Hand-over note after visiting a rental firm that hires out cleaning equipment to breweries, dairies and small chemical works.

They want a wheeled steam cleaner for tanks, with a hand lance and detergent dosing. Hirers are often untrained, units get knocked about and hosed down, and the firm's own yard repairs them. Expect 120 a year. Works cost should stay under €4,500. We are a sheet-metal shop with some lathes and mills; tooling money is €5,000 in all, and one fitter does the assembly.

What they need:
- 10.8 kW of heating, giving at least 200 g of steam a minute at 8 bar.
- Detergent at up to 1.5 l/h, for two hours on one fill.
- 30 hours on 15 °dH water between limescale services, which must need no tools.
- Cleaning by hand 3 m from the unit. For low manways, the unit itself must hold the lance and a 0.5 kg brush still where they are aimed, with the nozzle at least 150 mm past the unit's side at any height from 300 to 600 mm.
- One person moves it, over 10 mm door sills. Dry mass is at most 90 kg. Stowed, it stays within 900 mm wide, 1,000 long and 1,200 high.
- It survives a 300 N push on the handle, and 150 N sideways on the nozzle while the unit carries the lance.
- Nothing held in a gloved hand gets above 80 °C.
- IP25. One blow stops heat, pumps and steam, and nothing restarts by itself after a power cut. Nothing may flow back into the mains water.

Connections: 400 V three-phase through a 32 A five-pole IEC 60309 plug; water G3/4; steam and waste hoses G3/8; and a 230 V, 10 A socket on the unit for a wet vacuum cleaner.

---

**What 10.8 kW asks for**

Turning cold water into steam at 8 bar takes about 2.73 MJ/kg, so 10.8 kW gives 10.8/2,730 = 4 g/s, or 240 g a minute. That is 14.4 l of water an hour. Three 3.6 kW heaters in delta draw 15.6 A a phase. The vacuum socket, feed pump and controls share a 13 A breaker on one phase, which still fits a 32 A inlet.

Full, I take the unit as 95 kg. The strength cases are 10 bar in the boiler (the safety valve's setting), 300 N on the handle and 150 N across the nozzle.

**Stacked, to pass the door**

Side by side on one deck, the lagged boiler (208 mm), two tanks (150 each) and the pump (140) add up to 648 mm. The parked lance stands 181 mm past the cabinet's side and the hose loop about 138 mm past the other, so the total is 967 mm: too wide. I therefore put the tanks on a shelf above the boiler, at 615 mm, over a base 440 wide and 640 deep.

The boiler lies down. Its heaters reach 252 mm into it and must be drawn out lengthwise. In an upright boiler they would come out through the tanks or the deck; lying down, they come out forwards.

**A boiler that a sheet shop can weld**

The shell is 2 mm stainless 304, 168 mm across. Hoop stress at 10 bar is 1.0 × 166/(2 × 2) = 42 MPa. The top row has 22.2 mm holes at 50 mm pitch, which raises that to 42 × 50/27.8 = 75 MPa, against a proof stress of about 130 MPa when hot. The rear end is a spun dome. The front end is a thick turned plate, because three G1 threads need the depth.

**Water, detergent and steam**

Mains water passes a 1.6 l softener and falls into the water tank across an air gap of nearly 30 mm, so nothing can be sucked back. The softener treats 600 l at best, and 600/14.4 = 42 hours. It lies in spring clips behind a hinged rear window and pulls out by hand once the lance is swung level.

Both tanks come from one mould. Between the overflow and the empty float there is 85 mm of level, or about 3.6 l: 2.4 hours of detergent at full dose.

The vane feed pump gives 100 l/h. At its 14 bar bypass that is 39 W, or 0.27 N m at 1,400 rpm before losses, against 1 N m rated. The dosing pump needs about 0.08 N m on average at 12 bar and 60 rpm, with a peak near 0.25, and has 0.3. In the steam valve, 12 bar pushes with 8.5 N on a 3 mm seat; the spring holds with 10 N and the coil pulls 12.

The feed, steam, drain and relief lines are bent 10 × 1 stainless tube in compression fittings, which the yard can undo. Blow-down and relief leave low on the left through elbows that point at the floor.

**Aiming a hot lance without holding it**

The lance lies in an aluminium holder that swings on a 16 mm pin at the rear, from 53° below level to 27° above. On the cabinet's side, pivoted at mid-depth, the same holder would reach only 413 − 320 = 93 mm past the front. At the rear, pointing sideways, it clears the hub cap by 192 mm at 300 mm height and by about 250 mm at 600.

Disc springs press two friction washers with 1.2 kN, for about 10 N m. Weight and brush need about 4, of which the brush is 0.5 × 9.81 × 0.413 = 2.0 N m.

A 150 N sideways push makes 150 × 0.413 = 62 N m. If the pin takes it all, its stress is 62,000/398 = 156 MPa, below the 235 MPa yield of S235. A 5 mm bracket and a 3 mm channel behind the panel carry it to the cabinet's corners.

Apart from the clamping lever's tip, the lance touches the holder only through two PTFE bushes. Its fore grip is a vented phenolic sleeve, with 5 mm of aerogel felt round the lance and 4 mm of air inside. For work at the tank, a lever frees the lance, which draws out on its 4 m hose; a bracket on the left stores the coil.

**Rolling 95 kg**

A wheel of radius r meets a 10 mm sill with a push of √(2r·10 − 10²)/(r − 10) times its load. For 80 mm castors that is 0.88; for 250 mm wheels, 0.43. So two 250 mm wheels run on a fixed axle near the front, and two braked 80 mm castors swivel at the rear, under the handle. The handle is 25 × 2 tube: 300 × 256/4 = 19.2 N m over 770 mm³ gives 25 MPa. A channel behind the rear panel spreads the push.

**Dry in front, wet behind**

A sealed sheet wall 130 mm behind the front parts the switchgear from the boiler and tanks. Foam gaskets with steel spacers lie behind the skin, so the screws can't crush them. The lid's skirts lap over the front and rear panels. The rear vents sit under a hood, and the deck vents behind the base's skirts.

The stop button, a 240 °C cut-out and an overpressure contact lie in series, outside the software. They feed both contactors, both pumps, both valves and the vacuum socket's relay. A reset button must be pressed before the chain latches again.

Signal leads cross the wall with their plugs on, through split entries; power leads use grommets. Unlike leads have unlike plugs.

**120 a year and no press tools**

The skin is 1.5 mm DC01, laser-cut, folded and powder-coated. Stainless would survive scratches better, but costs roughly three times as much a kilogram on some 20 kg, so under the cost aim I keep to paint. Chips will rust when hosed down, so this stays open until the works cost is known and the rental firm has been asked. Most of the hidden sheet is galvanised and needs no paint. Most round parts are turned from bar. Wheels, pumps, valves, heaters, switchgear and the gun are bought.

**Building and mending it**

The fitter starts with the welded base, lowers in the finished boiler, and connects the pipes below. Axle, wheels, castors and pump follow, then the prewired wall, the shelf with its tanks, the rear panel and the front frame. Front, lid and sides close the cabinet, and the lance goes on last.

The laps that keep jets out also lock the panels together: changing a heater means taking off both sides, the lid and the front, 38 screws, and then a hatch with four more. Breakers and softener have their own windows.

**Checked against the note**

- Power and steam: met, 10.8 kW and 240 g/min by calculation.
- Detergent: met, 2.4 hours. Limescale: no tools needed, but 30 hours aren't shown. They take 432 l, 72% of the resin's full capacity of about 2 eq/l, and hardness slips through before that is used up; the cartridge's maker must confirm the usable part.
- Hand reach of 3 m: met, with a 4 m hose.
- Manway reach: met, 192 mm at the worst height.
- Carrying lance and brush: met dry, 10 N m against 4; not shown with detergent on the washers, whose friction must stay above 0.1. Washer friction is to be tested wet, with stiffer springs if it slips.
- Dry mass: about 79 kg by my sum of the pieces, which leaves 11 kg for hoses, leads and supply cable; these must be added, to the full 95 kg too, before it counts as met.
- Stowed size: met, at about 760 wide and 820 long over the hose loop, and 1,056 high.
- Sills: missed going forwards. With the centre of mass some 150 mm behind the axle, the front wheels carry about 620 N and need 0.43 × 620 = 267 N, but pushed at the handle the unit tips forward at about 932 × 150/825 = 170 N. It must be pulled over backwards, with a lift at the handle, 515 mm behind the axle, of about 932 × 150/515 = 271 N for the castors; whether one person manages that is to be tested. Is backwards only good enough for the rental firm?
- Handle push: met for strength, 25 MPa in the bar; missed against a blocked wheel, as the unit tips first. Two feet under the base's front, just clear of a sill, must catch it; how far forward they stand to hold 300 N is to be worked out, with the tilt before they touch and the ramps they have to clear. The model below doesn't have these feet, and they must be in it before release.
- Nozzle push: met for the pin with the lance level, 156 MPa against 235; the bracket's slotted face is to be worked out, and the twist on the bracket at steep angles is to be tested.
- Grip below 80 °C: to be tested. With air alone round the lance I estimate 60 to 75 °C, but harsher assumptions give 106. As the harsher sum fails, the lance is lagged inside the grip with 5 mm of water-repellent aerogel felt: jets get in by the vents, and plain wool insulates little better than the air there. A metre of the felt resists the heat with ln(24/14)/(2π × 0.025) = 3.4 K/W, and the grip's outside, losing 5 W/m² K to still air at 30 °C, with 1.7. That makes 30 + 140 × 1.7/5.1 = 77 °C, before the air left in the gap is counted. The clamping lever, whose brass tip bears on the hot lance, must be measured too.
- IP25: missed in the deck, where the steam pipe's slot is 26 mm wide and lets in the 12.5 mm test ball; it needs a cover plate, which isn't in the model yet. The rest is to be tested, first at the lid's side joints, which face upwards.
- Stop with one blow: met. The button stands open on the front and is jet-proof itself, as a hinged cover over it would have to be lifted first. What it stops: met by the wiring. No restart by itself: met. Wired straight to its breaker, the vacuum socket would be live again as soon as the power returns, so it has its own 16 A relay, held by the same chain, on a third short rail, as the other two are full. Leads with like plugs can still be swapped, so every function is tested at assembly and after each repair. The steam valve's and the trigger's plugs are each the only one of their kind, and fit no other socket: in the fill valve's, the first would let out steam without the trigger, and in the reset button's, the second would let the trigger restart the heat.
- Backflow: met by the air gap, about 28 mm against the 20 mm that EN 1717 asks.
- Connections: met. The vacuum socket shares its breaker with the pump and the controls, which take about 1.5 A. A 10 A breaker would leave it only 8.5 A; the 13 A one leaves 11.5, and 15.6 + 13 = 28.6 A still fits the inlet.
- Works cost and tooling: not costed. Both must be summed from quotes before release, and a build timed to show that one fitter manages 120 a year. Painted steel, like tanks, and cut and folded sheet serve them.

design.py (build123d, millimetres) builds the pieces and their assembly, and ends with product, the parts list, where each made piece names the folder of its shop programs. Its other words: bodies: what moves as one, the first standing still; joins: how the copies of a body hold; joints: a tree, each at 0 in the pose drawn; after: joints that move first; holds_by: the pair that keeps a setting, or hand, or load; stops: copies that meet at the end of a range; rolls: how it runs on the floor; cables: drawn only; order: each copy with the way it comes from, and how far; show: about six seconds of the product at work; comes_out: pulls right out; along: threaded on before the wire is fixed; carries: the load of its use; yearly: how many are made in a year; spec: the ratings, loads, sizes and flows of such a product; drives: what moves each axis; tools: tool points with their payload. Part 1 of 4:

FILE: design.py
"""Wheeled steam unit for cleaning tanks: 10.8 kW boiler, detergent dosing, and a hand lance that is parked and aimed in a swivelling holder."""

from math import cos, radians, sin, tan

from build123d import *


# Cabinet. Its sheets share one origin, on the floor under the middle of the front, and so one set of holes.
BASE_W, BASE_D, BASE_LOW, DECK_Z, BASE_T = 440, 640, 90, 245, 2
LEAN, LID_SLOPE, LID_R = 3.6, 12, 5
SHEET_T, SEAL_T, PLATE_T, GAP = 1.5, 2, 3, 0.2
FOAM_T = 3  # the gaskets are drawn free; their spacers let the screws squeeze them by a third
INSET = SHEET_T + SEAL_T
LID_EDGE_Y, LID_EDGE_Z = 35, 945
BEVEL_H, BEVEL_SIDE, BEVEL_REAR, SKIRT_H, SKIRT_LOW, SKIRT_OVER = 33, 24, 30, 30, 875, 2.5
PANEL_TOP, TOP_SCREW_Z, LOW_SCREW_Z, SKIRT_SCREW_Z = 898, 853, 270, 889
FRONT_PITCH, SKIRT_PITCH = 128, 154
POST_SCREW_Y, POST_SCREW_Z, REAR_SCREW_IN, REAR_SCREW_Z = 22, (430, 583, 736), 18, (416, 562, 708, 854)
SILL_Y, SILL_PITCH, EAVE_SCREW_Y, EAVE_SCREW_IN = 334, 142.5, (46, 177, 506), 16
BRACKET, BRACKET_T, BRACKET_X, BRACKET_TOP, BRACKET_Y = 85, 2, 252, 615, (60, 475)
BUFFER_D, BUFFER_H, BUFFER_X, BUFFER_Z, BUFFER_PILOT = 30, 14, 234, 573, 2.6
LAMP_D, LAMP_HOLE, LAMP_Y, LAMP_PITCH = 32, 22.3, 450, 67
STOP_AT, BREAKERS_AT, SOCKET_AT, DRAIN_Z = (100, 792), (71, 369), (224, 327), 168
HOOK_Y = 400  # a third bracket, on the left, carries the steam hose
COVER_OPEN, WINDOW_RISE, BREAKER_CUTOUT = 100, 3, (146, 47)
# Hinged windows: frame width, height and depth; cover width, height and depth; places of the hinges; opening.
BREAKER_WINDOW = (184, 106, 12, 166, 64, 18, (-55, 55), (160, 60))
SOCKET_WINDOW = (80, 88, 6, 72, 54, 11, (0,), (40, 40))
FILTER_WINDOW = (350, 208, 12, 330, 172, 10, (-110, 110), (316, 160))  # the softener is pulled out through it, with 32 of finger room above and below
MUSHROOM_D, STOP_PUSH, DIAL_TURN, SOCKET_D, SOCKET_DEPTH, DRAIN_THREAD = 44, 4, 270, 48, 30, 27
CLEAR = {3: 3.4, 4: 4.5, 5: 5.5, 6: 6.6, 8: 9}
SPACER = {4: 8, 6: 12}  # steel rings bonded into the gaskets, which the panel screws tighten on
CLINCH = {3: (4.2, 6.3, 1.5), 4: (5.4, 7.9, 2), 5: (6.4, 8.7, 2), 6: (8.7, 11, 4)}  # hole, body, height

# Inner frame
POST, FLANGE, SILL_TOP, SILL_HALF, FOOT_IN = 32, 30, 287, 297, 38
WALL_Y, WALL_IN, WALL_SEAL_T, WALL_SEAL_LAP, SHELF_Z, SHELF_HALF, SHELF_LIP = 130, 10, 6, 6, 615, 174, 26
HEATER_OPENING, HATCH, HATCH_PITCH, GROMMET_HOLE, WIDE_GROMMET_HOLE, PIPE_HOLE, DRIVER_HOLE = 160, 176, 156, 9, 18, 26, 14
VENT_W, VENT_PITCH, VENT_AT, VENT_SLOTS, DECK_VENT_AT, DECK_VENT_SLOTS = 6, 16, (-92, 867), (136, 3), (100, 385), (90, 5)  # slots as length and number
HOOD_W, HOOD_H, HOOD_OUT = 150, 68, 22

# Running gear
WHEEL_D, WHEEL_W, WHEEL_X, AXLE_Y, TREAD_W, TREAD_BLOCKS = 250, 46, 251, 172, 38, 48
AXLE_D, JOURNAL_D, JOURNAL_L, AXLE_TAP = 25, 19.99, 33.7, 18  # 6004 bearings
BEARING_Z, BEARING_W, BEARING_D, SPACER_D, SPACER_BORE = (-21, 1), 12, 42, 26, 20.5
BUSH_D, BUSH_HEAD, BUSH_OUT, BUSH_IN, BUSH_BORE, BUSH_SCREW = 40, 46, 6, 24, 25.3, 16
CASTOR_X, CASTOR_Y, CASTOR_H, CASTOR_D, CASTOR_TRAIL, CASTOR_HOLES, BRIDGE_W = 165, 586, 105, 80, 30, (80, 60), 100
HANDLE_Z, HANDLE_W, HANDLE_OUT, HANDLE_D, HANDLE_WALL, HANDLE_R, HANDLE_FOOT, HANDLE_HOLES = 950, 256, 92, 25, 2, 50, (38, 84), 62
HANDLE_RAIL_H, PIVOT_RAIL_H, TIE_LIP, TIE_T = 90, 100, 30, 2  # the channels behind the handle and the pivot

# Boiler and plumbing
BOILER_X, BOILER_Y, BOILER_Z, BOILER_D, BOILER_T, SHELL_L = -85, 180, 370, 168, 2, 270
END_T, END_SPIGOT, DOME_KNUCKLE, DOME_SKIRT, DOME_CROWN, JACKET_T = 12, 4, 26, 12, 135, 20
HEATERS = ((42, -20), (0, -52), (-42, -20))
CAP_D, CAP_H, CAP_T, CAP_SEAT, CAP_SPIGOT, CAP_GLAND = 40, 28, 2, 15.5, 36, 38
CAP_POST = CAP_SEAT + CAP_H - CAP_T
G1, G12, G14, G34, G38 = (33.25, 2.309), (20.96, 1.814), (13.16, 1.337), (26.44, 1.814), (16.66, 1.337)  # ISO 228 pipe threads
BOSS_D, BOSS_H, BOSS_SPIGOT, BOSS_SUNK, BOSS_BORE, BOSS_TAP, PORT_FIRST, PORT_PITCH = 26, 28, 22, 4, 11.8, 13, 47, 50
PORTS = {"probe": (0, 0), "safety": (1, 0), "pressure": (2, 0), "gauge": (3, 0), "steam": (4, 0),  # row, and angle from the top
         "thermostat": (2, 45), "limiter": (2, 94), "feed": (0, 90), "drain": (2, 180)}
THERMOSTAT_L, LIMITER_L = 60, 82  # the limiter's bulb lies on the highest element, the first to run dry
SADDLE_AT, SADDLE_W, SADDLE_H, SADDLE_HOLES, BAND_AT, EARTH_TAP = (35, 245), 130, 60, 90, (72, 222), (0, 40)
PIPE_D, PIPE_WALL, PIPE_R, PIPE_SOCKET, UNION_L, UNION_THREAD, UNION_DEPTH, UNION_OUT = 10, 1, 25, 12, 30, 20, 30, 20
FEED_Z, FEED_ELBOW, CHECK_L, FLOW_SWITCH_L = 505, (22, 18), 52, 52
GAUGE_PIPE_D, GAUGE_PIPE_R, GAUGE_PIPE_Z, GAUGE_UNION_L, GAUGE_LEAD_IN = 4, 12, 535, 26, 26
GAUGE_D, GAUGE_CUTOUT, GAUGE_FLANGE, GAUGE_CIRCLE, GAUGE_DEPTH, GAUGE_STEM, GAUGE_ADAPTER_L = 63, 64, (85, 3), 75, 30, 40, 28  # EN 837-1, size 63 with a front flange
VALVE_SEAT, VALVE_LIFT = 3, 3  # 12 bar push with 8.5 N on this seat; the valve's spring gives 10 and its coil 12
DRAIN_L, DRAIN_BODY, DRAIN_PORT, DRAIN_SEAT, DRAIN_LIFT = 80, 26, 43, 60, 3
RELIEF_X, STEAM_DROP_Y, STEAM_SLOT, OUTLET_Z, BLOWDOWN_X, DISCHARGE_Y = 40, 550, 60, 170, -140, (370, 420)
# Hoses as (bore, outside); each spigot is 0.5 over its hose's bore.
DOSING_HOSE, WATER_HOSE, WIDE_HOSE, STEAM_HOSE, STRETCH, COIL_R = (4, 6), (8, 12), (16, 21), (8, 16), 0.5, 170
TANK_W, TANK_L, TANK_H, TANK_T, TANK_R, TANK_DRAFT, TANK_X, TANK_Y = 150, 310, 200, 4, 16, 1.5, 85, 355
TANK_OUTLET, TANK_INLET, TANK_FLOAT, TANK_VENT, TANK_HOLE, STRAP_Y = (5, 22), (0, 0), (-30, -120), (30, -120), 22, (-80, 60)
TANK_OVERFLOW, OVERFLOW_AT, ELBOW_H, ELBOW_L = (30, 55), ((66, 183), (33, 183)), 18, 36  # an air gap of 29 lies between overflow and inlet
FLOAT_D, FLOAT_H, FLOAT_TRAVEL, FULL_LEVEL, EMPTY_LEVEL = 18, 24, 4, TANK_OVERFLOW[1] - 25, -38  # the fill valve shuts 17 under the overflow's lip
PUMP_AT, PUMP_MOUNTS, MOUNT_H, PUMP_AXIS = (108, 485), (120, 70), 20, 63  # behind the limiter, which draws out past its head
DOSER_AT, DOSER_AXIS = (97, 172), 40
FILTER_WINDOW_Z, FILTER_BRACKET_Y, FILTER_BRACKET, FILTER_FEET = 712, 519, (150, 116), 60
FILTER_D, FILTER_L, FILTER_STEM, COUPLING_L, COUPLING_H = 96, 250, (9.5, 14), 22, 28
CLIP_PITCH, CLIP_W, CLIP_T, CLIP_FOOT, CLIP_MOUTH, CLIP_PINCH = 110, 25, 1, 5, 120, 0.2
FILL_AT, FILLER_AT, GAUGE_AT, DIAL_AT, INLET_AT = (150, 845), (25, 876), (-10, 430), (92, 876), (54, 186)
INLET_FLANGE, INLET_PITCH, INLET_CUTOUT, INLET_CARRIER, INLET_BOX = (75, 5), 60, 55, (50, 38), (80, 70)  # IEC 60309, 32 A, five poles

# Electrical bay
RAIL_L, RAIL_H, RAIL_HOLES, MODULE, RAIL_AT, BREAKER_RAIL_Y, HAT_W, HAT_H = 170, 7.5, 110, 18, (95, 555), 47, 132, 110
SHORT_RAIL_L, SHORT_RAIL_HOLES, SHORT_RAIL_AT = 60, 40, (120, 850)  # for the vacuum socket's relay
BOARD_AT, BOARD_W, BOARD_H, BOARD_T, BOARD_R, BOARD_HOLE_IN, BOARD_MIDDLE_HOLE, STANDOFF_H = (-80, 715), 170, 110, 1.6, 3, 5, 21, 12
NOSE_H, RESET_PUSH = 62, 2
LOW_LANE_Z, HIGH_LANE_Z, POWER_LANE_Z, EARTH_BAR_AT, EARTH_WAYS, EARTH_PITCH = 560, 850, 475, (-110, 495), 9, 12
HEATER_LANES, HEATER_RUN_Y, BOILER_EARTH_LANE = (44, 65, 86), 166.5, -40
CORE_D, HEATER_LEAD_D, HEATER_LEAD_HOLE, BRANCH_LEAD_D, BRANCH_LEAD_HOLE = 4, 11, 16, 8, 12  # one core of 4 mm2, two in a silicone sheath, and three of 1.5 mm2
# Each lead has its own plug on the board, and its own way, at this x, in a split cable entry on the splash wall.
ENTRY_X, ENTRY_PITCH, ENTRY_SIZE, ENTRY_CUTOUT, ENTRY_HOLES = -82, 14, (160, 30, 10), (138, 16), 150
WAYS = [ENTRY_X + (k - 4.5) * ENTRY_PITCH for k in range(10)]
LOW_LANES = {name: WAYS[k] for name, k in {"trigger": 0, "steam": 1, "pressure": 2, "probe": 4, "thermostat": 5, "limiter": 6, "flow": 7, "doser": 8}.items()}
HIGH_LANES = {name: WAYS[k] for name, k in {"soap": 1, "green": 2, "amber": 3, "red": 4, "fill": 7, "dose": 8, "water": 9}.items()}
EARTH_LANES = {"Rear panel": WAYS[3], "Right panel": WAYS[9], "Lid": WAYS[6]}
SIDE_PLUGS = {"stop": 679, "safety": 693, "heater": 708, "pump": 723, "supply": 738, "reset": 753}
# Each kind of lead has its own JST series and number of ways, so that unlike leads can't change places; spare ways stay empty
PLUG_KINDS = {name: kind for kind, names in {
    ("VH", 2): "supply", ("XA", 2): "stop limiter", ("XA", 3): "trigger", ("XA", 4): "heater",
    ("XH", 2): "pump doser fill", ("XH", 3): "safety", ("XH", 4): "pressure", ("XH", 5): "reset",
    ("PH", 2): "green amber red", ("PH", 3): "thermostat flow soap water", ("PH", 4): "probe", ("PH", 5): "dose", ("PH", 6): "steam"}.items() for name in names.split()}
PLUG_IN, PLUG_H = 7, {"VH": 16.5, "XA": 10, "XH": 10, "PH": 8}

# Lance. Its frame: x along the holder's middle, y toward the clamping lever, origin over the pivot.
PIVOT_X, PIVOT_Y, PIVOT_Z, PIVOT_DROP, LANCE_DIP = 128, 695, 527, 5, 53
LIFT, FORE_GRIP, TRIGGER_PULL, CLAMP_OPEN, GUN_NOSE = 80, 200, 20, 360, 27
GRIP_D, GRIP_WALL, GRIP_SLEEVE_L, GRIP_SOCKET, GRIP_PILOT, GRIP_LIP, GRIP_PLAY = 38, 3, 152, 14, 28, 4, 0.3
GRIP_RELIEF_D, GRIP_RELIEF_R = 6, 13  # in the socket's corners
GRIP_FELT_T = 5
GRIP_VENT_L, GRIP_VENT_W, GRIP_VENTS = 38, 6, (28, 73, 118)  # on four sides
GRIP_NOSE_D, GRIP_TAPER, GRIP_SPIGOT, GRIP_NOSE_BORE, GRIP_WEB = 32, 12, 8, 26, (14.25, 4)  # the web as bore and thickness
CIRCLIP_AT, CIRCLIP_T, CIRCLIP_GROOVE = 189, 1, (13.4, 1.1)  # DIN 471 for a shaft of 14
HOLDER_H, HOLDER_W, HOLDER_T, HOLDER_TAIL, HEAD_AT, SPIGOT_L, HOLDER_PLAY = 60, 30, 2, 58, 235, 30, 0.8
HEAD_L, NOSE_L, LEVER_AT, LEVER_SEAT, BUSH_SCREW_AT, JET_Y, CREST_IN = 68, 98, 22, 38, 6, -8, 4
LANCE_D, LANCE_WALL, LANCE_Y, LANCE_BORE, LANCE_THREAD, LANCE_NUT_H, LANCE_SEAL_T = 14, 2.5, 16, 19, 14, 7, 1
LINER_BORE, LINER_LEAD, HEAD_BUSH_L, HEAD_BUSH_AT, GUIDE_BUSH_L, GUIDE_FLANGE, GUIDE_WAIST, GUIDE_LAND = 14.5, 1, 34, -2, 30, (28, 3), 17, 6
BUSH_FIT, HEAD_TAPS = 0.1, ((LEVER_AT, 8), (BUSH_SCREW_AT, 6))  # the guide's bush is that tight, and the head's that loose
NOZZLE_D, NOZZLE_L, NOZZLE_TIP, NOZZLE_RINGS, RING_D, RING_W = 27, 80, 19, (8, 20, 44), 22, 1.5
NOZZLE_BORE, NOZZLE_THREAD, NOZZLE_SPIGOT, NOZZLE_LEAD, NOZZLE_RELIEF, JET_SEAT, JET_THREAD, JET_BORE = 16.5, 20, 12, 0.7, (18.6, 2), 66, 10, 2
GUIDE_L, PLUG_R, PLUG_LEAD, STOP_R, STOP_SLOT, DISC_D, DISC_T, THRUST_T, CUP_H = 82, 2, 0.5, 45, 13.7, 46, 2, 5, 1.5
PIN_D, PIN_BORE, PIN_HEAD, PIN_FLATS, PIN_FLAT_L, PIN_END, PIN_THREAD = 15.95, 16, (24, 5), 12.5, 6, 21, 18
PIVOT_MIDDLE, PIVOT_W, PIVOT_H, PIVOT_T, PIVOT_FOOT, PIVOT_HOLES = (109, 536), 98, 94, 5, 34, (146, 60)

UP, DOWN, LEFTWARD, RIGHTWARD, FORWARD, BACKWARD = (Vector(v) for v in ((0, 0, 1), (0, 0, -1), (-1, 0, 0), (1, 0, 0), (0, -1, 0), (0, 1, 0)))
CUT = Mode.SUBTRACT


def at_x(x):
    return Plane((x, 0, 0), BACKWARD, RIGHTWARD)


def at_y(y):
    return Plane((0, y, 0), RIGHTWARD, FORWARD)


def at_z(z):
    return Plane.XY.offset(z)


def meet(a, b, c):
    """The point that three planes share."""
    (p, u), (q, v), (r, w) = ((plane.z_dir, plane.z_dir.dot(plane.origin)) for plane in (a, b, c))
    return (q.cross(r) * u + r.cross(p) * v + p.cross(q) * w) / p.dot(q.cross(r))


def seat(wall, a, b):
    """The place on a wall where two planes cross it, facing out."""
    return Plane(meet(wall, a, b), wall.x_dir, wall.z_dir).location


def behind(place, depth):
    """The place that deep behind another, facing the other way."""
    return place * Pos(0, 0, -depth) * Rot(180, 0, 0)


def facing(place):
    return Plane(place).z_dir


def spot(place, x=0, y=0, z=0):
    return (place * Pos(x, y, z)).position


def bevel(wall, end, width):
    """The plane of the lid's bevel along one wall."""
    high, low = meet(TOP, wall.offset(-width), end), meet(EAVES, wall, end)
    along = TOP.z_dir.cross(wall.z_dir).normalized()
    return Plane(high, along, (low - high).cross(along))


# Outer faces of the cabinet, with their normals outward
DECK, FRONT = at_z(DECK_Z), at_y(0)
RIGHT = Plane((BASE_W / 2, 0, DECK_Z), BACKWARD, (cos(radians(LEAN)), 0, sin(radians(LEAN))))
LEFT = Plane((-BASE_W / 2, 0, DECK_Z), FORWARD, (-cos(radians(LEAN)), 0, sin(radians(LEAN))))
REAR = Plane((0, BASE_D, DECK_Z), LEFTWARD, (0, cos(radians(LEAN)), sin(radians(LEAN))))
TOP = Plane((0, LID_EDGE_Y, LID_EDGE_Z), RIGHTWARD, (0, -sin(radians(LID_SLOPE)), cos(radians(LID_SLOPE))))
EAVES, POST_TOP, SIDES = TOP.offset(-BEVEL_H), TOP.offset(-BEVEL_H - SKIRT_H - 1), (RIGHT, LEFT)
SKIRT, REAR_SKIRT, BASE_REAR = FRONT.offset(INSET), REAR.offset(SHEET_T), Plane((0, BASE_D, 0), LEFTWARD, BACKWARD)
FRONT_BEVEL, REAR_BEVEL = bevel(SKIRT, at_x(0), LID_EDGE_Y + INSET), bevel(REAR_SKIRT, at_x(0), BEVEL_REAR)
WALL, SHELF = at_y(WALL_Y), at_z(SHELF_Z)

# Fastener places: on the face under the head, with z pointing out
FRONT_SCREWS = [seat(FRONT, at_x((k - 1.5) * FRONT_PITCH), at_z(LOW_SCREW_Z)) for k in range(4)] + [seat(FRONT, at_x(0), at_z(TOP_SCREW_Z))]
SKIRT_SCREWS = [seat(SKIRT, at_x(k * SKIRT_PITCH), at_z(SKIRT_SCREW_Z)) for k in (-1, 0, 1)]
POST_SCREWS = [seat(side, at_y(POST_SCREW_Y), at_z(z)) for side in SIDES for z in POST_SCREW_Z]
CORNER_SCREWS = [seat(side, REAR.offset(-REAR_SCREW_IN), at_z(z)) for side in SIDES for z in REAR_SCREW_Z]
SILL_SCREWS = [seat(side, at_y(SILL_Y + k * SILL_PITCH), at_z(LOW_SCREW_Z)) for side in SIDES for k in range(-2, 3)]
EAVE_SCREWS = [seat(side, at_y(y), EAVES.offset(-EAVE_SCREW_IN)) for side in SIDES for y in EAVE_SCREW_Y]
SIDE_SCREWS = [p for side in (1, -1) for p in POST_SCREWS + CORNER_SCREWS + SILL_SCREWS + EAVE_SCREWS if side * p.position.X > 0]
SILL_FEET = [Pos(side * 195, SILL_Y + k * 250, DECK_Z + SHEET_T) for side in (1, -1) for k in (-1, 0, 1)]
FRAME_FEET, WALL_FEET, REAR_FEET = ([Pos(x, y, DECK_Z + SHEET_T) for x in xs] for xs, y in (((-135, -45, 45, 135), 24), ((-130, 0, 130), WALL_Y - 20), ((-107, 0, 107), BASE_D - 28)))
DECK_SCREWS, FOOT_NUTS = SILL_FEET + WALL_FEET, REAR_FEET + FRAME_FEET  # the latter are screwed from under the deck
SHELF_SCREWS = [seat(wall, at_x(x), at_z(SHELF_Z - 15)) for wall in (WALL, REAR) for x in (-140, -10)]

# Running gear
AXLE_Z = WHEEL_D / 2
AXLE_HALF = WHEEL_X + BEARING_Z[0]
WHEELS, BUSHES = ([Plane((side * x, AXLE_Y, AXLE_Z), (0, side, 0), (side, 0, 0)).location for side in (1, -1)] for x in (WHEEL_X, BASE_W / 2))
CASTORS = [Pos(side * CASTOR_X, CASTOR_Y, CASTOR_H) for side in (1, -1)]
CASTOR_AXLE = Pos(0, CASTOR_TRAIL, CASTOR_D / 2 - CASTOR_H)
CASTOR_BOLTS = [c * p for c in CASTORS for p in GridLocations(*CASTOR_HOLES, 2, 2).locations]
HANDLE = seat(REAR, at_x(0), at_z(HANDLE_Z))
HANDLE_FEET = [HANDLE * Pos(side * HANDLE_W / 2, 0, 0) for side in (1, -1)]
HANDLE_SCREWS = [foot * Pos(0, side * HANDLE_HOLES / 2, PLATE_T) for foot in HANDLE_FEET for side in (1, -1)]
HANDLE_PATH = [(HANDLE_W / 2, 0, PLATE_T), (HANDLE_W / 2, 0, HANDLE_OUT), (-HANDLE_W / 2, 0, HANDLE_OUT), (-HANDLE_W / 2, 0, PLATE_T)]

# Fittings on the skin
LAMPS = [seat(TOP, at_x(k * LAMP_PITCH), at_y(LAMP_Y)) for k in (-1, 0, 1)]
SWITCH, BREAKERS = (seat(FRONT, at_x(x), at_z(z)) for x, z in (STOP_AT, BREAKERS_AT))
SOCKET = seat(RIGHT, at_y(SOCKET_AT[0]), at_z(SOCKET_AT[1]))
DRAIN = seat(FRONT, at_x(0), at_z(DRAIN_Z))
BUFFERS = [seat(at_y(y + BRACKET - BRACKET_T), at_x(BUFFER_X), at_z(BUFFER_Z)) for y in BRACKET_Y]
VENT, FILL, FILLER, GAUGE, DIAL, FILTER_HATCH = (seat(REAR, at_x(x), at_z(z)) for x, z in (VENT_AT, FILL_AT, FILLER_AT, GAUGE_AT, DIAL_AT, (0, FILTER_WINDOW_Z)))
INLET, OUTLET = (seat(BASE_REAR, at_x(x), at_z(z)) for x, z in (INLET_AT, (BOILER_X, OUTLET_Z)))  # below the lance's sweep
FILLER_MOUTH = Pos(0, 40, 31) * Rot(-90, 0, 0)
INLET_HOLES, GAUGE_HOLES = GridLocations(INLET_PITCH, INLET_PITCH, 2, 2).locations, PolarLocations(GAUGE_CIRCLE / 2, 3, 90).locations
BACK_BOX, GAUGE_ADAPTER = behind(INLET, BASE_T), behind(GAUGE, GAUGE_STEM)
INLET_GLAND = BACK_BOX * Pos(0, 0, INLET_BOX[1])
HOOK = Pos(0, HOOK_Y + BRACKET, 0) * Rot(0, 0, 180)


def window_holes(window):
    return GridLocations(window[0] - 22, window[1] - 26, 2, 2).locations


WINDOW_SCREWS = [behind(place * p, SHEET_T) for place, window in ((BREAKERS, BREAKER_WINDOW), (SOCKET, SOCKET_WINDOW), (FILTER_HATCH, FILTER_WINDOW))
                 for p in window_holes(window)]
INLET_SCREWS, GAUGE_SCREWS = ([place * p * Pos(0, 0, flange[1]) for p in holes] for place, holes, flange in ((INLET, INLET_HOLES, INLET_FLANGE), (GAUGE, GAUGE_HOLES, GAUGE_FLANGE)))

# Boiler. Its frame: z along it from the heater plate's face, y up.
BOILER = Plane((BOILER_X, BOILER_Y, BOILER_Z), LEFTWARD, BACKWARD).location
BOSSES = {name: Rot(0, 0, angle) * Plane((0, BOILER_D / 2, PORT_FIRST + row * PORT_PITCH), LEFTWARD, (0, 1, 0)).location for name, (row, angle) in PORTS.items()}
PORT = {name: BOILER * place * Pos(0, 0, BOSS_H) for name, place in BOSSES.items()}
HEATER_SEATS = [behind(BOILER * Pos(x, y, 0), 0) for x, y in HEATERS]
HEATER_CAPS = [place * Rot(0, 0, turn) for place, turn in zip(HEATER_SEATS, (0, -90, -90))]
SADDLES = [Pos(BOILER_X, BOILER_Y + y, DECK_Z) for y in SADDLE_AT]
SADDLE_BOLTS = [Pos(side * SADDLE_HOLES / 2, 20, 0) for side in (1, -1)]
BOILER_BOLTS = [s * p for s in SADDLES for p in SADDLE_BOLTS]
INJECTOR = PORT["steam"] * Pos(0, 22, 18)
STEAM_PATH = [spot(INJECTOR, 0, 45 - PIPE_SOCKET), Vector(BOILER_X, STEAM_DROP_Y, INJECTOR.position.Z),
              Vector(BOILER_X, STEAM_DROP_Y, OUTLET_Z), spot(OUTLET, z=PIPE_SOCKET - 40)]
RELIEF_START = spot(PORT["safety"], 32 - PIPE_SOCKET, 0, 25)
RELIEF_UNION = Pos(RELIEF_X, RELIEF_START.Y, DECK_Z)
RELIEF_PATH = [RELIEF_START, Vector(RELIEF_X, RELIEF_START.Y, RELIEF_START.Z), spot(RELIEF_UNION, z=UNION_OUT - PIPE_SOCKET)]
GAUGE_START, GAUGE_CORNER = spot(PORT["gauge"], z=GAUGE_UNION_L - PIPE_SOCKET), spot(GAUGE_ADAPTER, z=GAUGE_ADAPTER_L + GAUGE_LEAD_IN)
GAUGE_PATH = [GAUGE_START, *(Vector(x, y, GAUGE_PIPE_Z) for x, y in ((GAUGE_START.X, GAUGE_START.Y), (GAUGE_CORNER.X, GAUGE_START.Y), (GAUGE_CORNER.X, GAUGE_CORNER.Y))),
              GAUGE_CORNER, spot(GAUGE_ADAPTER, z=GAUGE_ADAPTER_L - PIPE_SOCKET)]
DRAIN_START = spot(PORT["drain"], z=UNION_L - PIPE_SOCKET)
DRAIN_PATH = [DRAIN_START, Vector(BOILER_X, DRAIN_START.Y, DRAIN_Z), Vector(0, DRAIN_START.Y, DRAIN_Z), spot(DRAIN, z=PIPE_SOCKET - DRAIN_L)]
DRAIN_OUT = DRAIN * Pos(-DRAIN_BODY / 2, 0, -DRAIN_PORT) * Rot(0, -90, 0)
# Blow-down and relief leave outside the base, on the left, away from the handle and the switches.
DISCHARGES = [Plane((-BASE_W / 2, y, DRAIN_Z), FORWARD, LEFTWARD).location for y in DISCHARGE_Y]
BLOWDOWN_PATH = [spot(DRAIN_OUT, z=UNION_L - PIPE_SOCKET), *(Vector(BLOWDOWN_X, y, DRAIN_Z) for y in (DRAIN_PORT, DISCHARGE_Y[0])), spot(DISCHARGES[0], z=PIPE_SOCKET - UNION_DEPTH)]
DISCHARGE_PATH = [spot(RELIEF_UNION, z=PIPE_SOCKET - UNION_DEPTH), *(Vector(RELIEF_X, y, DRAIN_Z) for y in (RELIEF_START.Y, DISCHARGE_Y[1])), spot(DISCHARGES[1], z=PIPE_SOCKET - UNION_DEPTH)]

# Tanks and pumps
WATER_TANK, SOAP_TANK = TANKS = [Pos(side * TANK_X, TANK_Y, SHELF_Z + TANK_H / 2) for side in (1, -1)]
TANK_TOP = {name: Pos(*at, TANK_H / 2) for name, at in (("inlet", TANK_INLET), ("float", TANK_FLOAT), ("vent", TANK_VENT))}
TANK_BOTTOM = behind(Pos(*TANK_OUTLET, 0), TANK_H / 2)
TANK_SPILL = Plane((TANK_OVERFLOW[0], TANK_OVERFLOW[1] * tan(radians(TANK_DRAFT)) - TANK_L / 2, TANK_OVERFLOW[1]), LEFTWARD,
                   (0, -cos(radians(TANK_DRAFT)), sin(radians(TANK_DRAFT)))).location
OVERFLOWS = [tank * TANK_SPILL * Rot(0, 0, turn) for tank, turn in zip(TANKS, (-45, 45))]
PUMP, DOSER = Pos(*PUMP_AT, DECK_Z + MOUNT_H), Pos(*DOSER_AT, DECK_Z)
PUMP_FEET = GridLocations(*PUMP_MOUNTS, 2, 2).locations
MOUNTS = [Pos(*PUMP_AT, DECK_Z) * p for p in PUMP_FEET]
PUMP_IN, PUMP_OUT = (Pos(side * 18, -108, PUMP_AXIS + 40) for side in (-1, 1))
PUMP_SCREWS = [seat(at_y(-76), at_x(side * 39), at_z(PUMP_AXIS)) for side in (1, -1)]
DOSER_FEET = [Pos(43, side * 26, 2) for side in (1, -1)]
FEED_PORT = Pos(-FEED_ELBOW[0], 0, FEED_ELBOW[1]) * Rot(0, -90, 0)
CHECK_VALVE, FEED_UNION = PORT["feed"] * FEED_PORT, PUMP * PUMP_OUT * Pos(0, 0, FLOW_SWITCH_L)
FEED_ENDS = [spot(FEED_UNION, z=UNION_L - PIPE_SOCKET), spot(CHECK_VALVE, z=CHECK_L - PIPE_SOCKET)]
FEED_PATH = [FEED_ENDS[0], *(Vector(end.X, end.Y, FEED_Z) for end in FEED_ENDS), FEED_ENDS[1]]
FILTER = Pos(0, FILTER_BRACKET_Y + CLIP_FOOT + FILTER_D / 2, FILTER_WINDOW_Z + WINDOW_RISE)
FILTER_ENDS = [FILTER * Rot(0, 0, turn) * Pos(FILTER_L / 2, 0, 0) for turn in (0, 180)]
CLIPS, CLIP_SCREW = [FILTER * Pos(side * CLIP_PITCH / 2, 0, 0) for side in (1, -1)], Pos(0, CLIP_T - CLIP_FOOT - FILTER_D / 2, 0) * Rot(-90, 0, 0)
CLIP_SCREWS = [clip * CLIP_SCREW for clip in CLIPS]
FILTER_SCREWS = [Pos(side * FILTER_FEET / 2, FILTER_BRACKET_Y + 18, SHELF_Z + BRACKET_T) for side in (1, -1)]

# Electrical bay
BOARD = seat(WALL.offset(STANDOFF_H - SHEET_T), at_x(BOARD_AT[0]), at_z(BOARD_AT[1]))
BOARD_HOLES = GridLocations(BOARD_W - 2 * BOARD_HOLE_IN, BOARD_H - 2 * BOARD_HOLE_IN, 2, 2).locations + [
    Pos(side * BOARD_MIDDLE_HOLE, side * (BOARD_H / 2 - BOARD_HOLE_IN), 0) for side in (1, -1)]
PLUGS = {**{name: (x - BOARD_AT[0], PLUG_IN - BOARD_H / 2) for name, x in LOW_LANES.items()},
         **{name: (x - BOARD_AT[0], BOARD_H / 2 - PLUG_IN) for name, x in HIGH_LANES.items()},
         **{name: (BOARD_W / 2 - PLUG_IN, z - BOARD_AT[1]) for name, z in SIDE_PLUGS.items()}}
HAT = seat(WALL, at_x(BREAKERS_AT[0]), at_z(BREAKERS_AT[1]))
HAT_DEPTH = WALL_Y - BREAKER_RAIL_Y - RAIL_H
HAT_FEET = [Pos(x, side * (HAT_H / 2 + 15), SHEET_T) for x in (-45, 45) for side in (1, -1)]
RAILS = [HAT * Pos(0, 0, HAT_DEPTH), seat(WALL, at_x(RAIL_AT[0]), at_z(RAIL_AT[1]))]
SHORT_RAIL = seat(WALL, at_x(SHORT_RAIL_AT[0]), at_z(SHORT_RAIL_AT[1]))
SOCKET_RELAY = SHORT_RAIL * Pos(0, 0, RAIL_H)
RAIL_SCREWS = [rail * Pos(side * RAIL_HOLES / 2, 0, 1) for rail in RAILS for side in (1, -1)] + [SHORT_RAIL * Pos(side * SHORT_RAIL_HOLES / 2, 0, 1) for side in (1, -1)]
RCBO, MCB, RESET = (RAILS[0] * Pos(k * MODULE, 0, RAIL_H) for k in (-2, 1, 3))
SAFETY, HEATING, RELAY, SUPPLY, TERMINALS = (RAILS[1] * Pos(x, 0, RAIL_H) for x in (-60.5, -15.5, 16, 45, 74))
EARTH_BAR = seat(WALL, at_x(EARTH_BAR_AT[0]), at_z(EARTH_BAR_AT[1]))
EARTH_BAR_SCREWS = [Pos(side * (EARTH_WAYS + 1) * EARTH_PITCH / 2, 0, 8) for side in (1, -1)]
ENTRIES, ENTRY_FEET = [seat(WALL, at_x(ENTRY_X), at_z(z)) for z in (LOW_LANE_Z, HIGH_LANE_Z)], [Pos(side * ENTRY_HOLES / 2, 0, ENTRY_SIZE[2]) for side in (1, -1)]
ENTRY_SCREWS = [entry * p for entry in ENTRIES for p in ENTRY_FEET]
HEATER_HATCH, HATCH_HOLES = seat(WALL, at_x(BOILER_X), at_z(BOILER_Z)), GridLocations(HATCH_PITCH, HATCH_PITCH, 2, 2).locations
HATCH_SCREWS = [HEATER_HATCH * p * Pos(0, 0, INSET) for p in HATCH_HOLES]
GROMMET = seat(WALL, at_x(BOILER_EARTH_LANE), at_z(POWER_LANE_Z))
POWER_GROMMETS, BRANCH_GROMMETS = ([seat(WALL, at_x(x), at_z(POWER_LANE_Z)) for x in lanes] for lanes in (HEATER_LANES, (RELAY.position.X, TERMINALS.position.X)))
GLAND, DECK_GROMMET = Pos(160, 65, DECK_Z), Pos(LOW_LANES["trigger"], 575, DECK_Z)
SHELF_GROMMETS, OVERFLOW_GROMMETS = ([Pos(*at, z) for at in OVERFLOW_AT] for z in (SHELF_Z, DECK_Z))
# Earth studs stand on the inner face of each sheet, with the lug's barrel along x.
EARTHS = {"Base": Pos(-150, 70, DECK_Z),
          "Front panel": behind(SWITCH * Pos(0, -51, 0), SHEET_T) * Rot(0, 0, 90),
          "Right panel": behind(seat(RIGHT, at_y(501), at_z(480)), SHEET_T) * Rot(0, 0, 180),
          "Left panel": behind(seat(LEFT, at_y(80), at_z(445)), SHEET_T) * Rot(0, 0, -90),
          "Rear panel": behind(seat(REAR, at_x(60), at_z(415)), SHEET_T) * Rot(0, 0, 180),
          "Lid": behind(seat(REAR_BEVEL, at_x(-90), TOP.offset(-BEVEL_H / 2)), SHEET_T)}
STUDS = {name: place * Pos(0, 0, -(BASE_T if name == "Base" else SHEET_T)) for name, place in EARTHS.items()}
BOILER_EARTH = behind(BOILER * Pos(*EARTH_TAP, 0), 0) * Rot(0, 0, -90)

# Lance
SWING = Plane((PIVOT_X, PIVOT_Y, PIVOT_Z), (cos(radians(LANCE_DIP)), 0, -sin(radians(LANCE_DIP))), FORWARD).location
LANCE, PIN_HOLE = SWING * Pos(0, PIVOT_DROP, 0), Pos(0, -PIVOT_DROP, 0)
HEAD = LANCE * Pos(HEAD_AT, 0, 0)
DRAW = HOLDER_TAIL + HEAD_AT + NOSE_L + NOZZLE_L + GUIDE_FLANGE[1]
LANCE_L = JET_SEAT + NOSE_L + HEAD_AT + HOLDER_TAIL + FORE_GRIP + LANCE_THREAD
LANCE_THREAD_L = LANCE_THREAD + LANCE_NUT_H + 3
GRIP_END = FORE_GRIP - GUIDE_FLANGE[1]
GROOVE_AT = JET_SEAT - LANCE_L + LANCE_THREAD + CIRCLIP_AT
NOZZLE = HEAD * Pos(NOSE_L, LANCE_Y, 0) * Rot(0, 90, 0)
GUN = LANCE * Pos(-HOLDER_TAIL - FORE_GRIP, LANCE_Y, 0)
GUIDE_BUSH, HEAD_BUSH = LANCE * Pos(-HOLDER_TAIL, LANCE_Y, 0) * Rot(0, 90, 0), HEAD * Pos(HEAD_BUSH_AT, LANCE_Y, 0) * Rot(0, 90, 0)
BUSH_LOCK = HEAD * Pos(BUSH_SCREW_AT, LEVER_SEAT, 0) * Rot(-90, 0, 0)
GUN_FACE, TRIGGER_PIN, GRIP_L = GUN * Rot(0, 90, 0), (-95, -14), 130
LEVER = HEAD * Pos(LEVER_AT, LANCE_Y + LANCE_D / 2, 0) * Rot(-90, 0, 0)
STOP_SCREW = PIN_HOLE * Pos(-STOP_R, 0, HOLDER_W / 2)
HEAD_SCREW = behind(Pos(-SPIGOT_L / 2, -10, 0), HOLDER_W / 2)
PIVOT = Plane((PIVOT_X, PIVOT_Y - HOLDER_W / 2 - DISC_T, PIVOT_Z), LEFTWARD, BACKWARD).location
PIN_L = HOLDER_W + 2 * DISC_T
PIN_SHANK = PIN_L + THRUST_T - 1
PIVOT_SCREWS = [seat(REAR, at_x(PIVOT_MIDDLE[0]), at_z(PIVOT_MIDDLE[1])) * p * Pos(0, 0, PIVOT_T) for p in GridLocations(*PIVOT_HOLES, 2, 2).locations]


# Features. Each adds to, or cuts from, the part that is being built.

def rod(at, way, d, length, mode=Mode.ADD):
    with BuildSketch(Plane(at, z_dir=way)) as sketch:
        Circle(d / 2)
    extrude(sketch.sketch, amount=length, mode=mode)


def hexagon(at, way, flats, length, mode=Mode.ADD):
    with BuildSketch(Plane(at, z_dir=way)) as sketch:
        RegularPolygon(flats / 2, 6, major_radius=False)
    extrude(sketch.sketch, amount=length, mode=mode)


def pad(at, w, h, depth, r=0, mode=Mode.ADD):
    """A rectangle with round corners, raised from a point along z, or from a place along its own z."""
    with BuildSketch(Plane(at)) as sketch:
        RectangleRounded(w, h, r) if r else Rectangle(w, h)
    extrude(sketch.sketch, amount=depth, mode=mode)


def prism(plane, points, depth, mode=Mode.ADD):
    with BuildSketch(plane) as sketch:
        Polygon(*points, align=None)
    extrude(sketch.sketch, amount=depth, dir=plane.z_dir, mode=mode)


def turned(points, mode=Mode.ADD):
    """A profile of (radius, z) turned about z."""
    with BuildSketch(Plane.XZ) as sketch:
        Polygon(*points, align=None)
    revolve(sketch.sketch, Axis.Z, mode=mode)


def drill(places, d, depth=8):
    """Holes that reach that far to each side of their places."""
    with Locations(*places):
        Cylinder(d / 2, 2 * depth, mode=CUT)


def tube(path, d, wall, radius):
    """A bent tube through the corners of its centre line."""
    with BuildLine() as line:
        FilletPolyline(*path, radius=radius)
    with BuildSketch(Plane(path[0], z_dir=Vector(path[1]) - Vector(path[0]))) as ring:
        Circle(d / 2)
        Circle(d / 2 - wall, mode=CUT)
    sweep(ring.sketch, line.wire())


def corners(face, sides):
    return [meet(face, a, b) for a, b in zip(sides[-1:] + sides, sides)]


def flat(face, sides, t, mode=Mode.ADD):
    """A plate behind a plane, bounded by other planes."""
    points = [face.to_local_coords(p) for p in corners(face, sides)]
    prism(face, [(p.X, p.Y) for p in points], -t, mode)


def fold(t, *walls, radius=None):
    """Folded sheet, with an inner radius of one thickness if none is given. Each wall is (its plane, the planes round it), and the metal lies behind the first.
    A wall is bent from the first earlier wall that it borders; where two others border each other they leave a seam."""
    radius = radius or t
    middles = [sum(corners(*wall), Vector()) / len(wall[1]) for wall in walls]
    border = lambda i, k: walls[i][0] in walls[k][1] and walls[k][0] in walls[i][1]
    parents = {i: next(k for k in range(i) if border(i, k)) for i in range(1, len(walls))}
    normals, convex = [walls[0][0].z_dir], {}
    for i, k in parents.items():
        convex[i] = (middles[i] - middles[k]).dot(normals[k]) < 0
        normal = walls[i][0].z_dir
        normals.append(normal if ((middles[k] - middles[i]).dot(normal) < 0) == convex[i] else -normal)
    edges = {}
    for i, (face, sides) in enumerate(walls):
        trimmed, neighbours = list(sides), {}
        for k in (k for k in range(len(walls)) if k != i and border(i, k)):
            n = neighbours[k] = sides.index(walls[k][0])
            half = tan(radians(normals[i].get_angle(normals[k])) / 2)
            child = i if parents.get(i) == k else k if parents.get(k) == i else None
            setback = t * half + GAP / 2 if child is None else (radius + t if convex[child] else radius) * half
            corner, inward = meet(face, sides[n], sides[n - 1]), normals[i].cross(normals[k]).cross(normals[i]).normalized()
            trimmed[n] = Plane(corner, z_dir=inward if (middles[i] - corner).dot(inward) > 0 else -inward).offset(setback)
        points = corners(face, trimmed)
        edges.update({(i, k): (points[n], points[(n + 1) % len(points)]) for k, n in neighbours.items()})
        flat(Plane(face.origin, face.x_dir, normals[i]), trimmed, t)
    for i, k in parents.items():
        along, start = normals[k].cross(normals[i]).normalized(), edges[k, i][0]
        spans = [sorted((p - start).dot(along) for p in edges[pair]) for pair in ((k, i), (i, k))]
        low, high = max(span[0] for span in spans), min(span[1] for span in spans)
        with BuildSketch(Plane(start, along, along.cross(normals[k]))) as section:
            Polygon((low, -t), (high, -t), (high, 0), (low, 0), align=None)
        revolve(section.sketch, Axis(start + normals[k] * (-radius - t if convex[i] else radius), along), normals[k].get_angle(normals[i]))


def nut_holes(places, size):
    drill(places, CLINCH[size][0])


def vents(place, length, count, t):
    with BuildSketch(place) as slots:
        with GridLocations(0, VENT_PITCH, 1, count):
            SlotOverall(length, VENT_W)
    extrude(slots.sketch, amount=-t, mode=CUT)


def deck_slot(x, y, length, width):
    with BuildSketch(Pos(x, y, DECK_Z)) as slot:
        SlotCenterToCenter(length, width, rotation=90)
    extrude(slot.sketch, amount=-BASE_T, mode=CUT)


def on_side(places, side):
    return [p for p in places if p.position.X * side.z_dir.X > 0]


# Base and running gear

def make_base():
    """An upturned tray; its top is the deck. The corners are welded shut after folding, and drawn open"""
    right, left, low, ends = at_x(BASE_W / 2), at_x(-BASE_W / 2), at_z(BASE_LOW), (at_y(BASE_T + GAP), at_y(BASE_D - BASE_T - GAP))
    with BuildPart() as base:
        fold(BASE_T, (DECK, [FRONT, right, BASE_REAR, left]), *((side, [DECK, ends[0], low, ends[1]]) for side in (right, left)),
             *((end, [DECK, right, low, left]) for end in (FRONT, BASE_REAR)))
        drill(BUSHES, BUSH_D + GAP)
        drill([DRAIN], DRAIN_THREAD + 0.5)
        nut_holes(DECK_SCREWS + MOUNTS, 6)
        nut_holes([DOSER * p for p in DOSER_FEET], 4)
        drill(INLET_SCREWS, CLEAR[4])
        drill(BOILER_BOLTS[:2] + FOOT_NUTS, CLEAR[6])
        for bolt in BOILER_BOLTS[2:]:
            deck_slot(bolt.position.X, bolt.position.Y, 3, CLEAR[6])  # the hot boiler grows by 0.6
        drill([Pos(BOILER_X, DRAIN_START.Y, DECK_Z), *OVERFLOW_GROMMETS], PIPE_HOLE)
        drill([RELIEF_UNION, *DISCHARGES], UNION_THREAD + 0.5)
        deck_slot(BOILER_X, STEAM_DROP_Y + STEAM_SLOT / 2, STEAM_SLOT, PIPE_HOLE)
        vents(Pos(*DECK_VENT_AT, DECK_Z), *DECK_VENT_SLOTS, BASE_T)  # air in and spilt water out, sheltered from jets by the skirts
        drill([Pos(0, WALL_Y / 2, DECK_Z)], 6)  # drains the electrical bay
        for place, d in ((GLAND, 25.5), (OUTLET, 24.5), (INLET, INLET_CUTOUT)):
            drill([place], d)
        drill([DECK_GROMMET], WIDE_GROMMET_HOLE)
        drill([STUDS["Base"]], 4)
    return base.part


def make_castor_bridge():
    """A channel across the base"""
    half, web = BASE_W / 2 - BASE_T - GAP / 2, Plane((0, 0, 0), RIGHTWARD, DOWN)
    ends, lips = (at_x(-half), at_x(half)), (at_y(-BRIDGE_W / 2), at_y(BRIDGE_W / 2))
    with BuildPart() as bridge:
        fold(PLATE_T, (web, [lips[0], ends[0], lips[1], ends[1]]), *((lip, [web, ends[0], at_z(FLANGE), ends[1]]) for lip in lips))
        drill([Pos(0, -CASTOR_Y, -CASTOR_H) * p for p in CASTOR_BOLTS], CLEAR[8])
        drill([Pos(p.position.X, p.position.Y - CASTOR_Y, 0) for p in REAR_FEET], DRIVER_HOLE)  # lets a driver up to the rear panel's foot
    return bridge.part


def make_axle_bush():
    """Welded through the base's side; a set screw holds the axle"""
    bore, neck, head = BUSH_BORE / 2, BUSH_D / 2, BUSH_HEAD / 2
    with BuildPart() as bush:
        turned([(bore, -BUSH_IN), (neck - 1, -BUSH_IN), (neck, 1 - BUSH_IN), (neck, 0), (head, 0), (head, BUSH_OUT - 1), (head - 1, BUSH_OUT),
                (bore + 0.5, BUSH_OUT), (bore, BUSH_OUT - 0.5)])
        rod((0, 0, -BUSH_SCREW), FORWARD, 6, neck, CUT)
    return bush.part


def make_axle():
    """A fixed axle with a journal for two 6004 bearings at each end"""
    r, journal, end = AXLE_D / 2, JOURNAL_D / 2, AXLE_HALF + JOURNAL_L
    half = [(r, AXLE_HALF - 0.5), (r - 0.5, AXLE_HALF), (journal, AXLE_HALF), (journal, end - 1), (journal - 1, end), (0, end)]
    with BuildPart() as axle:
        turned([(x, -z) for x, z in half[::-1]] + half)
        for way in (UP, DOWN):
            rod(way * end, -way, 8, AXLE_TAP, CUT)
            rod(way * end, -way, 6.8, AXLE_TAP + 5, CUT)
    return axle.part

def make_bearing_spacer():
    """Stands between a wheel's inner rings"""
    with BuildPart() as spacer:
        rod((0, 0, 0), UP, SPACER_D, BEARING_Z[1] - BEARING_Z[0] - BEARING_W)
        chamfer(spacer.edges().filter_by(GeomType.CIRCLE), 0.5)
        drill([Pos()], SPACER_BORE, BEARING_W * 2)
    return spacer.part


def make_handle():
    """A push bar on the rear panel"""
    with BuildPart() as handle:
        tube(HANDLE_PATH, HANDLE_D, HANDLE_WALL, HANDLE_R)
    return handle.part


def make_handle_foot():
    """With a vent for the welded tube"""
    with BuildPart() as foot:
        pad((0, 0, 0), *HANDLE_FOOT, PLATE_T, 8)
        drill(GridLocations(0, HANDLE_HOLES, 1, 2).locations + [Pos()], CLEAR[6])
    return foot.part


def rear_rail(z, h, t):
    """A channel across the back of the rear panel, welded to it and to its corners."""
    web, middle = REAR.offset(-SHEET_T), Plane(meet(REAR, at_x(0), at_z(z)), z_dir=REAR.y_dir)
    lips, ends = [middle.offset(side * h / 2) for side in (1, -1)], [side.offset(-INSET - 2 * SHEET_T - GAP) for side in SIDES]
    fold(t, (web, [lips[0], ends[0], lips[1], ends[1]]), *((lip, [web, ends[0], web.offset(-TIE_LIP), ends[1]]) for lip in lips))


def make_handle_rail():
    """Takes the push on the handle to the corners"""
    with BuildPart() as rail:
        rear_rail(HANDLE_Z, HANDLE_RAIL_H, TIE_T)
        nut_holes(HANDLE_SCREWS, 6)
    return rail.part


def make_pivot_rail():
    with BuildPart() as rail:
        rear_rail(PIVOT_MIDDLE[1], PIVOT_RAIL_H, PLATE_T)
        drill(PIVOT_SCREWS, CLINCH[6][0], 2 * PIVOT_T)
    return rail.part


# Inner frame

def make_front_frame():
    """Carries the lid; its posts lie inside the front panel's returns, and take the side screws through them"""
    face, top, low = FRONT.offset(-INSET), at_z(PANEL_TOP), at_z(DECK_Z + 2 * SHEET_T + 1)
    posts, edge = [side.offset(-INSET - SHEET_T - GAP) for side in SIDES], at_y(INSET + POST)
    with BuildPart() as frame:
        fold(SHEET_T, (face, [DECK, posts[0], top, posts[1]]), *((post, [face, low, edge, POST_TOP]) for post in posts),
             (DECK, [face, at_x(BASE_W / 2 - FOOT_IN), edge, at_x(FOOT_IN - BASE_W / 2)]))
        flat(face, [at_z(SILL_TOP), RIGHT.offset(-FLANGE), at_z(TOP_SCREW_Z - 12), LEFT.offset(-FLANGE)], SHEET_T, CUT)
        nut_holes(FRONT_SCREWS, 6)
        nut_holes([p * Pos(0, 0, -INSET) for p in SKIRT_SCREWS] + POST_SCREWS, 4)
        nut_holes(FRAME_FEET, 6)
    return frame.part


def make_sill():
    """An angle along the foot of each side panel"""
    face, ends = RIGHT.offset(-INSET), (at_y(SILL_Y - SILL_HALF), at_y(SILL_Y + SILL_HALF))
    with BuildPart() as sill:
        fold(SHEET_T, (face, [DECK, ends[0], at_z(SILL_TOP), ends[1]]), (DECK, [face, ends[0], at_x(BASE_W / 2 - FOOT_IN + 1), ends[1]]))
        nut_holes(on_side(SILL_SCREWS, RIGHT), 4)
        drill(on_side(SILL_FEET, RIGHT), CLEAR[6])
    return sill.part


def arch(side_in, roof_in):
    """The planes that far inside the skin, from the right side over the lid to the left."""
    slopes = [bevel(side.offset(-INSET), at_y(0), BEVEL_SIDE).offset(-roof_in) for side in SIDES]
    return [RIGHT.offset(-side_in), slopes[0], TOP.offset(-roof_in), slopes[1], LEFT.offset(-side_in)]


def make_splash_wall():
    """With its seal and hatch it parts the electrical bay from the wet one, from deck to lid; it carries the switchgear"""
    foot, edges = at_z(DECK_Z + SHEET_T), arch(WALL_IN, WALL_IN)
    with BuildPart() as wall:
        fold(SHEET_T, (WALL, [foot, *edges]), *((edge, [WALL, at_z(DECK_Z + 5), at_y(WALL_Y + 20), POST_TOP]) for edge in (edges[0], edges[-1])),
             (foot, [WALL, at_x(BASE_W / 2 - FOOT_IN), at_y(WALL_Y - POST), at_x(FOOT_IN - BASE_W / 2)]))
        drill([HEATER_HATCH], HEATER_OPENING)
        drill(WALL_FEET, CLEAR[6])
        drill(SHELF_SCREWS[:2], CLEAR[5])
        for entry in ENTRIES:
            pad(entry, *ENTRY_CUTOUT, -SHEET_T, 3, CUT)  # passes the leads with their plugs on
        drill([GROMMET], GROMMET_HOLE)
        drill(POWER_GROMMETS, HEATER_LEAD_HOLE)
        drill(BRANCH_GROMMETS, BRANCH_LEAD_HOLE)
        drill([BOARD * p for p in BOARD_HOLES], 4.2, 2 * STANDOFF_H)
        drill([HAT * p for p in HAT_FEET] + RAIL_SCREWS[2:] + [EARTH_BAR * p for p in EARTH_BAR_SCREWS] + ENTRY_SCREWS + HATCH_SCREWS, CLINCH[4][0], 2 * ENTRY_SIZE[2])
    return wall.part


def make_heater_hatch():
    """Shuts the opening through which the heaters are changed"""
    with BuildPart() as hatch:
        pad((0, 0, 0), HATCH, HATCH, SHEET_T, 8)
        drill(HATCH_HOLES, CLEAR[4])
    return hatch.part


def make_shelf():
    """Carries the tanks and the softener, and ties the splash wall to the rear panel"""
    front, rear, low = WALL.offset(-SHEET_T), REAR.offset(-SHEET_T), at_z(SHELF_Z - SHELF_LIP)
    right, left = at_x(SHELF_HALF), at_x(-SHELF_HALF)
    with BuildPart() as shelf:
        fold(SHEET_T, (SHELF, [front, right, rear, left]), *((side, [SHELF, front.offset(-5), low, rear.offset(-5)]) for side in (right, left)),
             *((end, [SHELF, at_x(SHELF_HALF - 5), low, at_x(5 - SHELF_HALF)]) for end in (front, rear)))
        nut_holes(SHELF_SCREWS + FILTER_SCREWS, 5)
        drill([tank * TANK_BOTTOM for tank in TANKS], 36)
        drill(SHELF_GROMMETS, PIPE_HOLE)
        for tank in TANKS:
            for y in STRAP_Y:
                for side in (1, -1):
                    pad(spot(tank, side * (TANK_W / 2 + 1.5), y, -TANK_H / 2), 3, 28, -SHEET_T, 1, CUT)
    return shelf.part


def make_filter_bracket():
    """An angle on the shelf that holds the softener's clips in the middle of its window"""
    (wide, high), face = FILTER_BRACKET, at_y(FILTER_BRACKET_Y - BRACKET_T)
    ends = at_x(-wide / 2), at_x(wide / 2)
    with BuildPart() as bracket:
        fold(BRACKET_T, (face, [SHELF, ends[0], SHELF.offset(high), ends[1]]), (SHELF, [face, ends[0], face.offset(-POST), ends[1]]))
        nut_holes(CLIP_SCREWS, 4)
        drill(FILTER_SCREWS, CLEAR[5])
    return bracket.part


def make_breaker_bracket():
    """A hat that brings the breakers up to their window"""
    top, foot, ends = at_z(HAT_DEPTH), at_z(SHEET_T), (at_x(-HAT_W / 2), at_x(HAT_W / 2))
    legs, toes = ([at_y(side * (HAT_H / 2 + out)) for side in (1, -1)] for out in (0, 25))
    with BuildPart() as hat:
        fold(SHEET_T, (top, [legs[0], ends[0], legs[1], ends[1]]), *((leg, [top, ends[0], foot, ends[1]]) for leg in legs),
             *((foot, [leg, ends[0], toe, ends[1]]) for leg, toe in zip(legs, toes)))
        drill(HAT_FEET, CLEAR[4])
        nut_holes([Pos(side * RAIL_HOLES / 2, 0, HAT_DEPTH) for side in (1, -1)], 4)
    return hat.part


# Skin

def make_front_panel():
    """Its upright edges are folded back behind the side panels, whose screws hold them to the gasket."""
    low, returns = at_z(DECK_Z + 2 * GAP), [side.offset(-INSET) for side in SIDES]
    with BuildPart() as panel:
        fold(SHEET_T, (FRONT, [low, returns[0], at_z(PANEL_TOP), returns[1]]), *((side, [FRONT, low, at_y(INSET + POST), POST_TOP]) for side in returns))
        drill(FRONT_SCREWS, CLEAR[6])
        drill(SKIRT_SCREWS + WINDOW_SCREWS[:4], CLEAR[4])
        drill(POST_SCREWS, CLEAR[5])
        drill([SWITCH], LAMP_HOLE)
        pad(BREAKERS, *BREAKER_CUTOUT, -SHEET_T, 1, CUT)
        drill([STUDS["Front panel"]], 4)
    return panel.part


def side_sheet(side):
    flat(side, [at_z(DECK_Z + 2 * GAP), at_y(GAP), EAVES.offset(-1), REAR], SHEET_T)
    drill(on_side(SIDE_SCREWS, side), CLEAR[4])


def make_right_panel():
    with BuildPart() as panel:
        side_sheet(RIGHT)
        drill([SOCKET], SOCKET_D + 1)
        drill(WINDOW_SCREWS[4:8], CLEAR[4])
        drill([STUDS["Right panel"]], 4)
    return panel.part


def make_left_panel():
    """Like the right one, without its fittings"""
    with BuildPart() as panel:
        side_sheet(LEFT)
        drill([STUDS["Left panel"]], 4)
    return panel.part


def make_rear_panel():
    """Stands on the deck and carries the handle, the pivot, the gauge, the fillers and the softener's window. Posts and foot meet in the corners, behind the sills"""
    top, edge, posts = EAVES.offset(-4), REAR.offset(-POST), [side.offset(-INSET) for side in SIDES]
    toe, sill_end = at_y(BASE_D - 40), at_y(SILL_Y + SILL_HALF + 0.5)
    with BuildPart() as panel:
        fold(SHEET_T, (REAR, [DECK, posts[0], top, posts[1]]), *((post, [REAR, DECK, edge, POST_TOP]) for post in posts), (DECK, [REAR, posts[0], toe, posts[1]]))
        for post, side in zip(posts, (1, -1)):
            flat(post, [at_z(DECK_Z + SHEET_T), toe, at_z(SILL_TOP + 1), sill_end], SHEET_T, CUT)
            flat(at_z(DECK_Z + SHEET_T), [at_x(side * (BASE_W / 2 - FOOT_IN)), toe, at_x(side * BASE_W / 2), sill_end], SHEET_T, CUT)
        nut_holes(CORNER_SCREWS, 4)
        nut_holes(REAR_FEET, 6)
        nut_holes(GAUGE_SCREWS, 3)
        drill(HANDLE_SCREWS + PIVOT_SCREWS, CLEAR[6])
        drill(WINDOW_SCREWS[8:], CLEAR[4])
        pad(FILTER_HATCH * Pos(0, WINDOW_RISE, 0), *FILTER_WINDOW[7], -SHEET_T, 2, CUT)
        drill(SHELF_SCREWS[2:], CLEAR[5])
        for place, d in ((FILL, 27), (FILLER, 40.5), (GAUGE, GAUGE_CUTOUT), (DIAL, LAMP_HOLE), (STUDS["Rear panel"], 4)):
            drill([place], d)
        vents(VENT, *VENT_SLOTS, SHEET_T)
    return panel.part


def make_vent_hood():
    """Welded over the rear panel's slots and open below, against water jets"""
    face, root, top, low = at_z(HOOD_OUT), at_z(GAP / 2), at_y(HOOD_H / 2), at_y(-HOOD_H / 2)
    sides = at_x(-HOOD_W / 2), at_x(HOOD_W / 2)
    with BuildPart() as hood:
        fold(SHEET_T, (face, [low, sides[0], top, sides[1]]), *((side, [face, low, root, top]) for side in sides), (top, [face, sides[0], root, sides[1]]))
    return hood.part
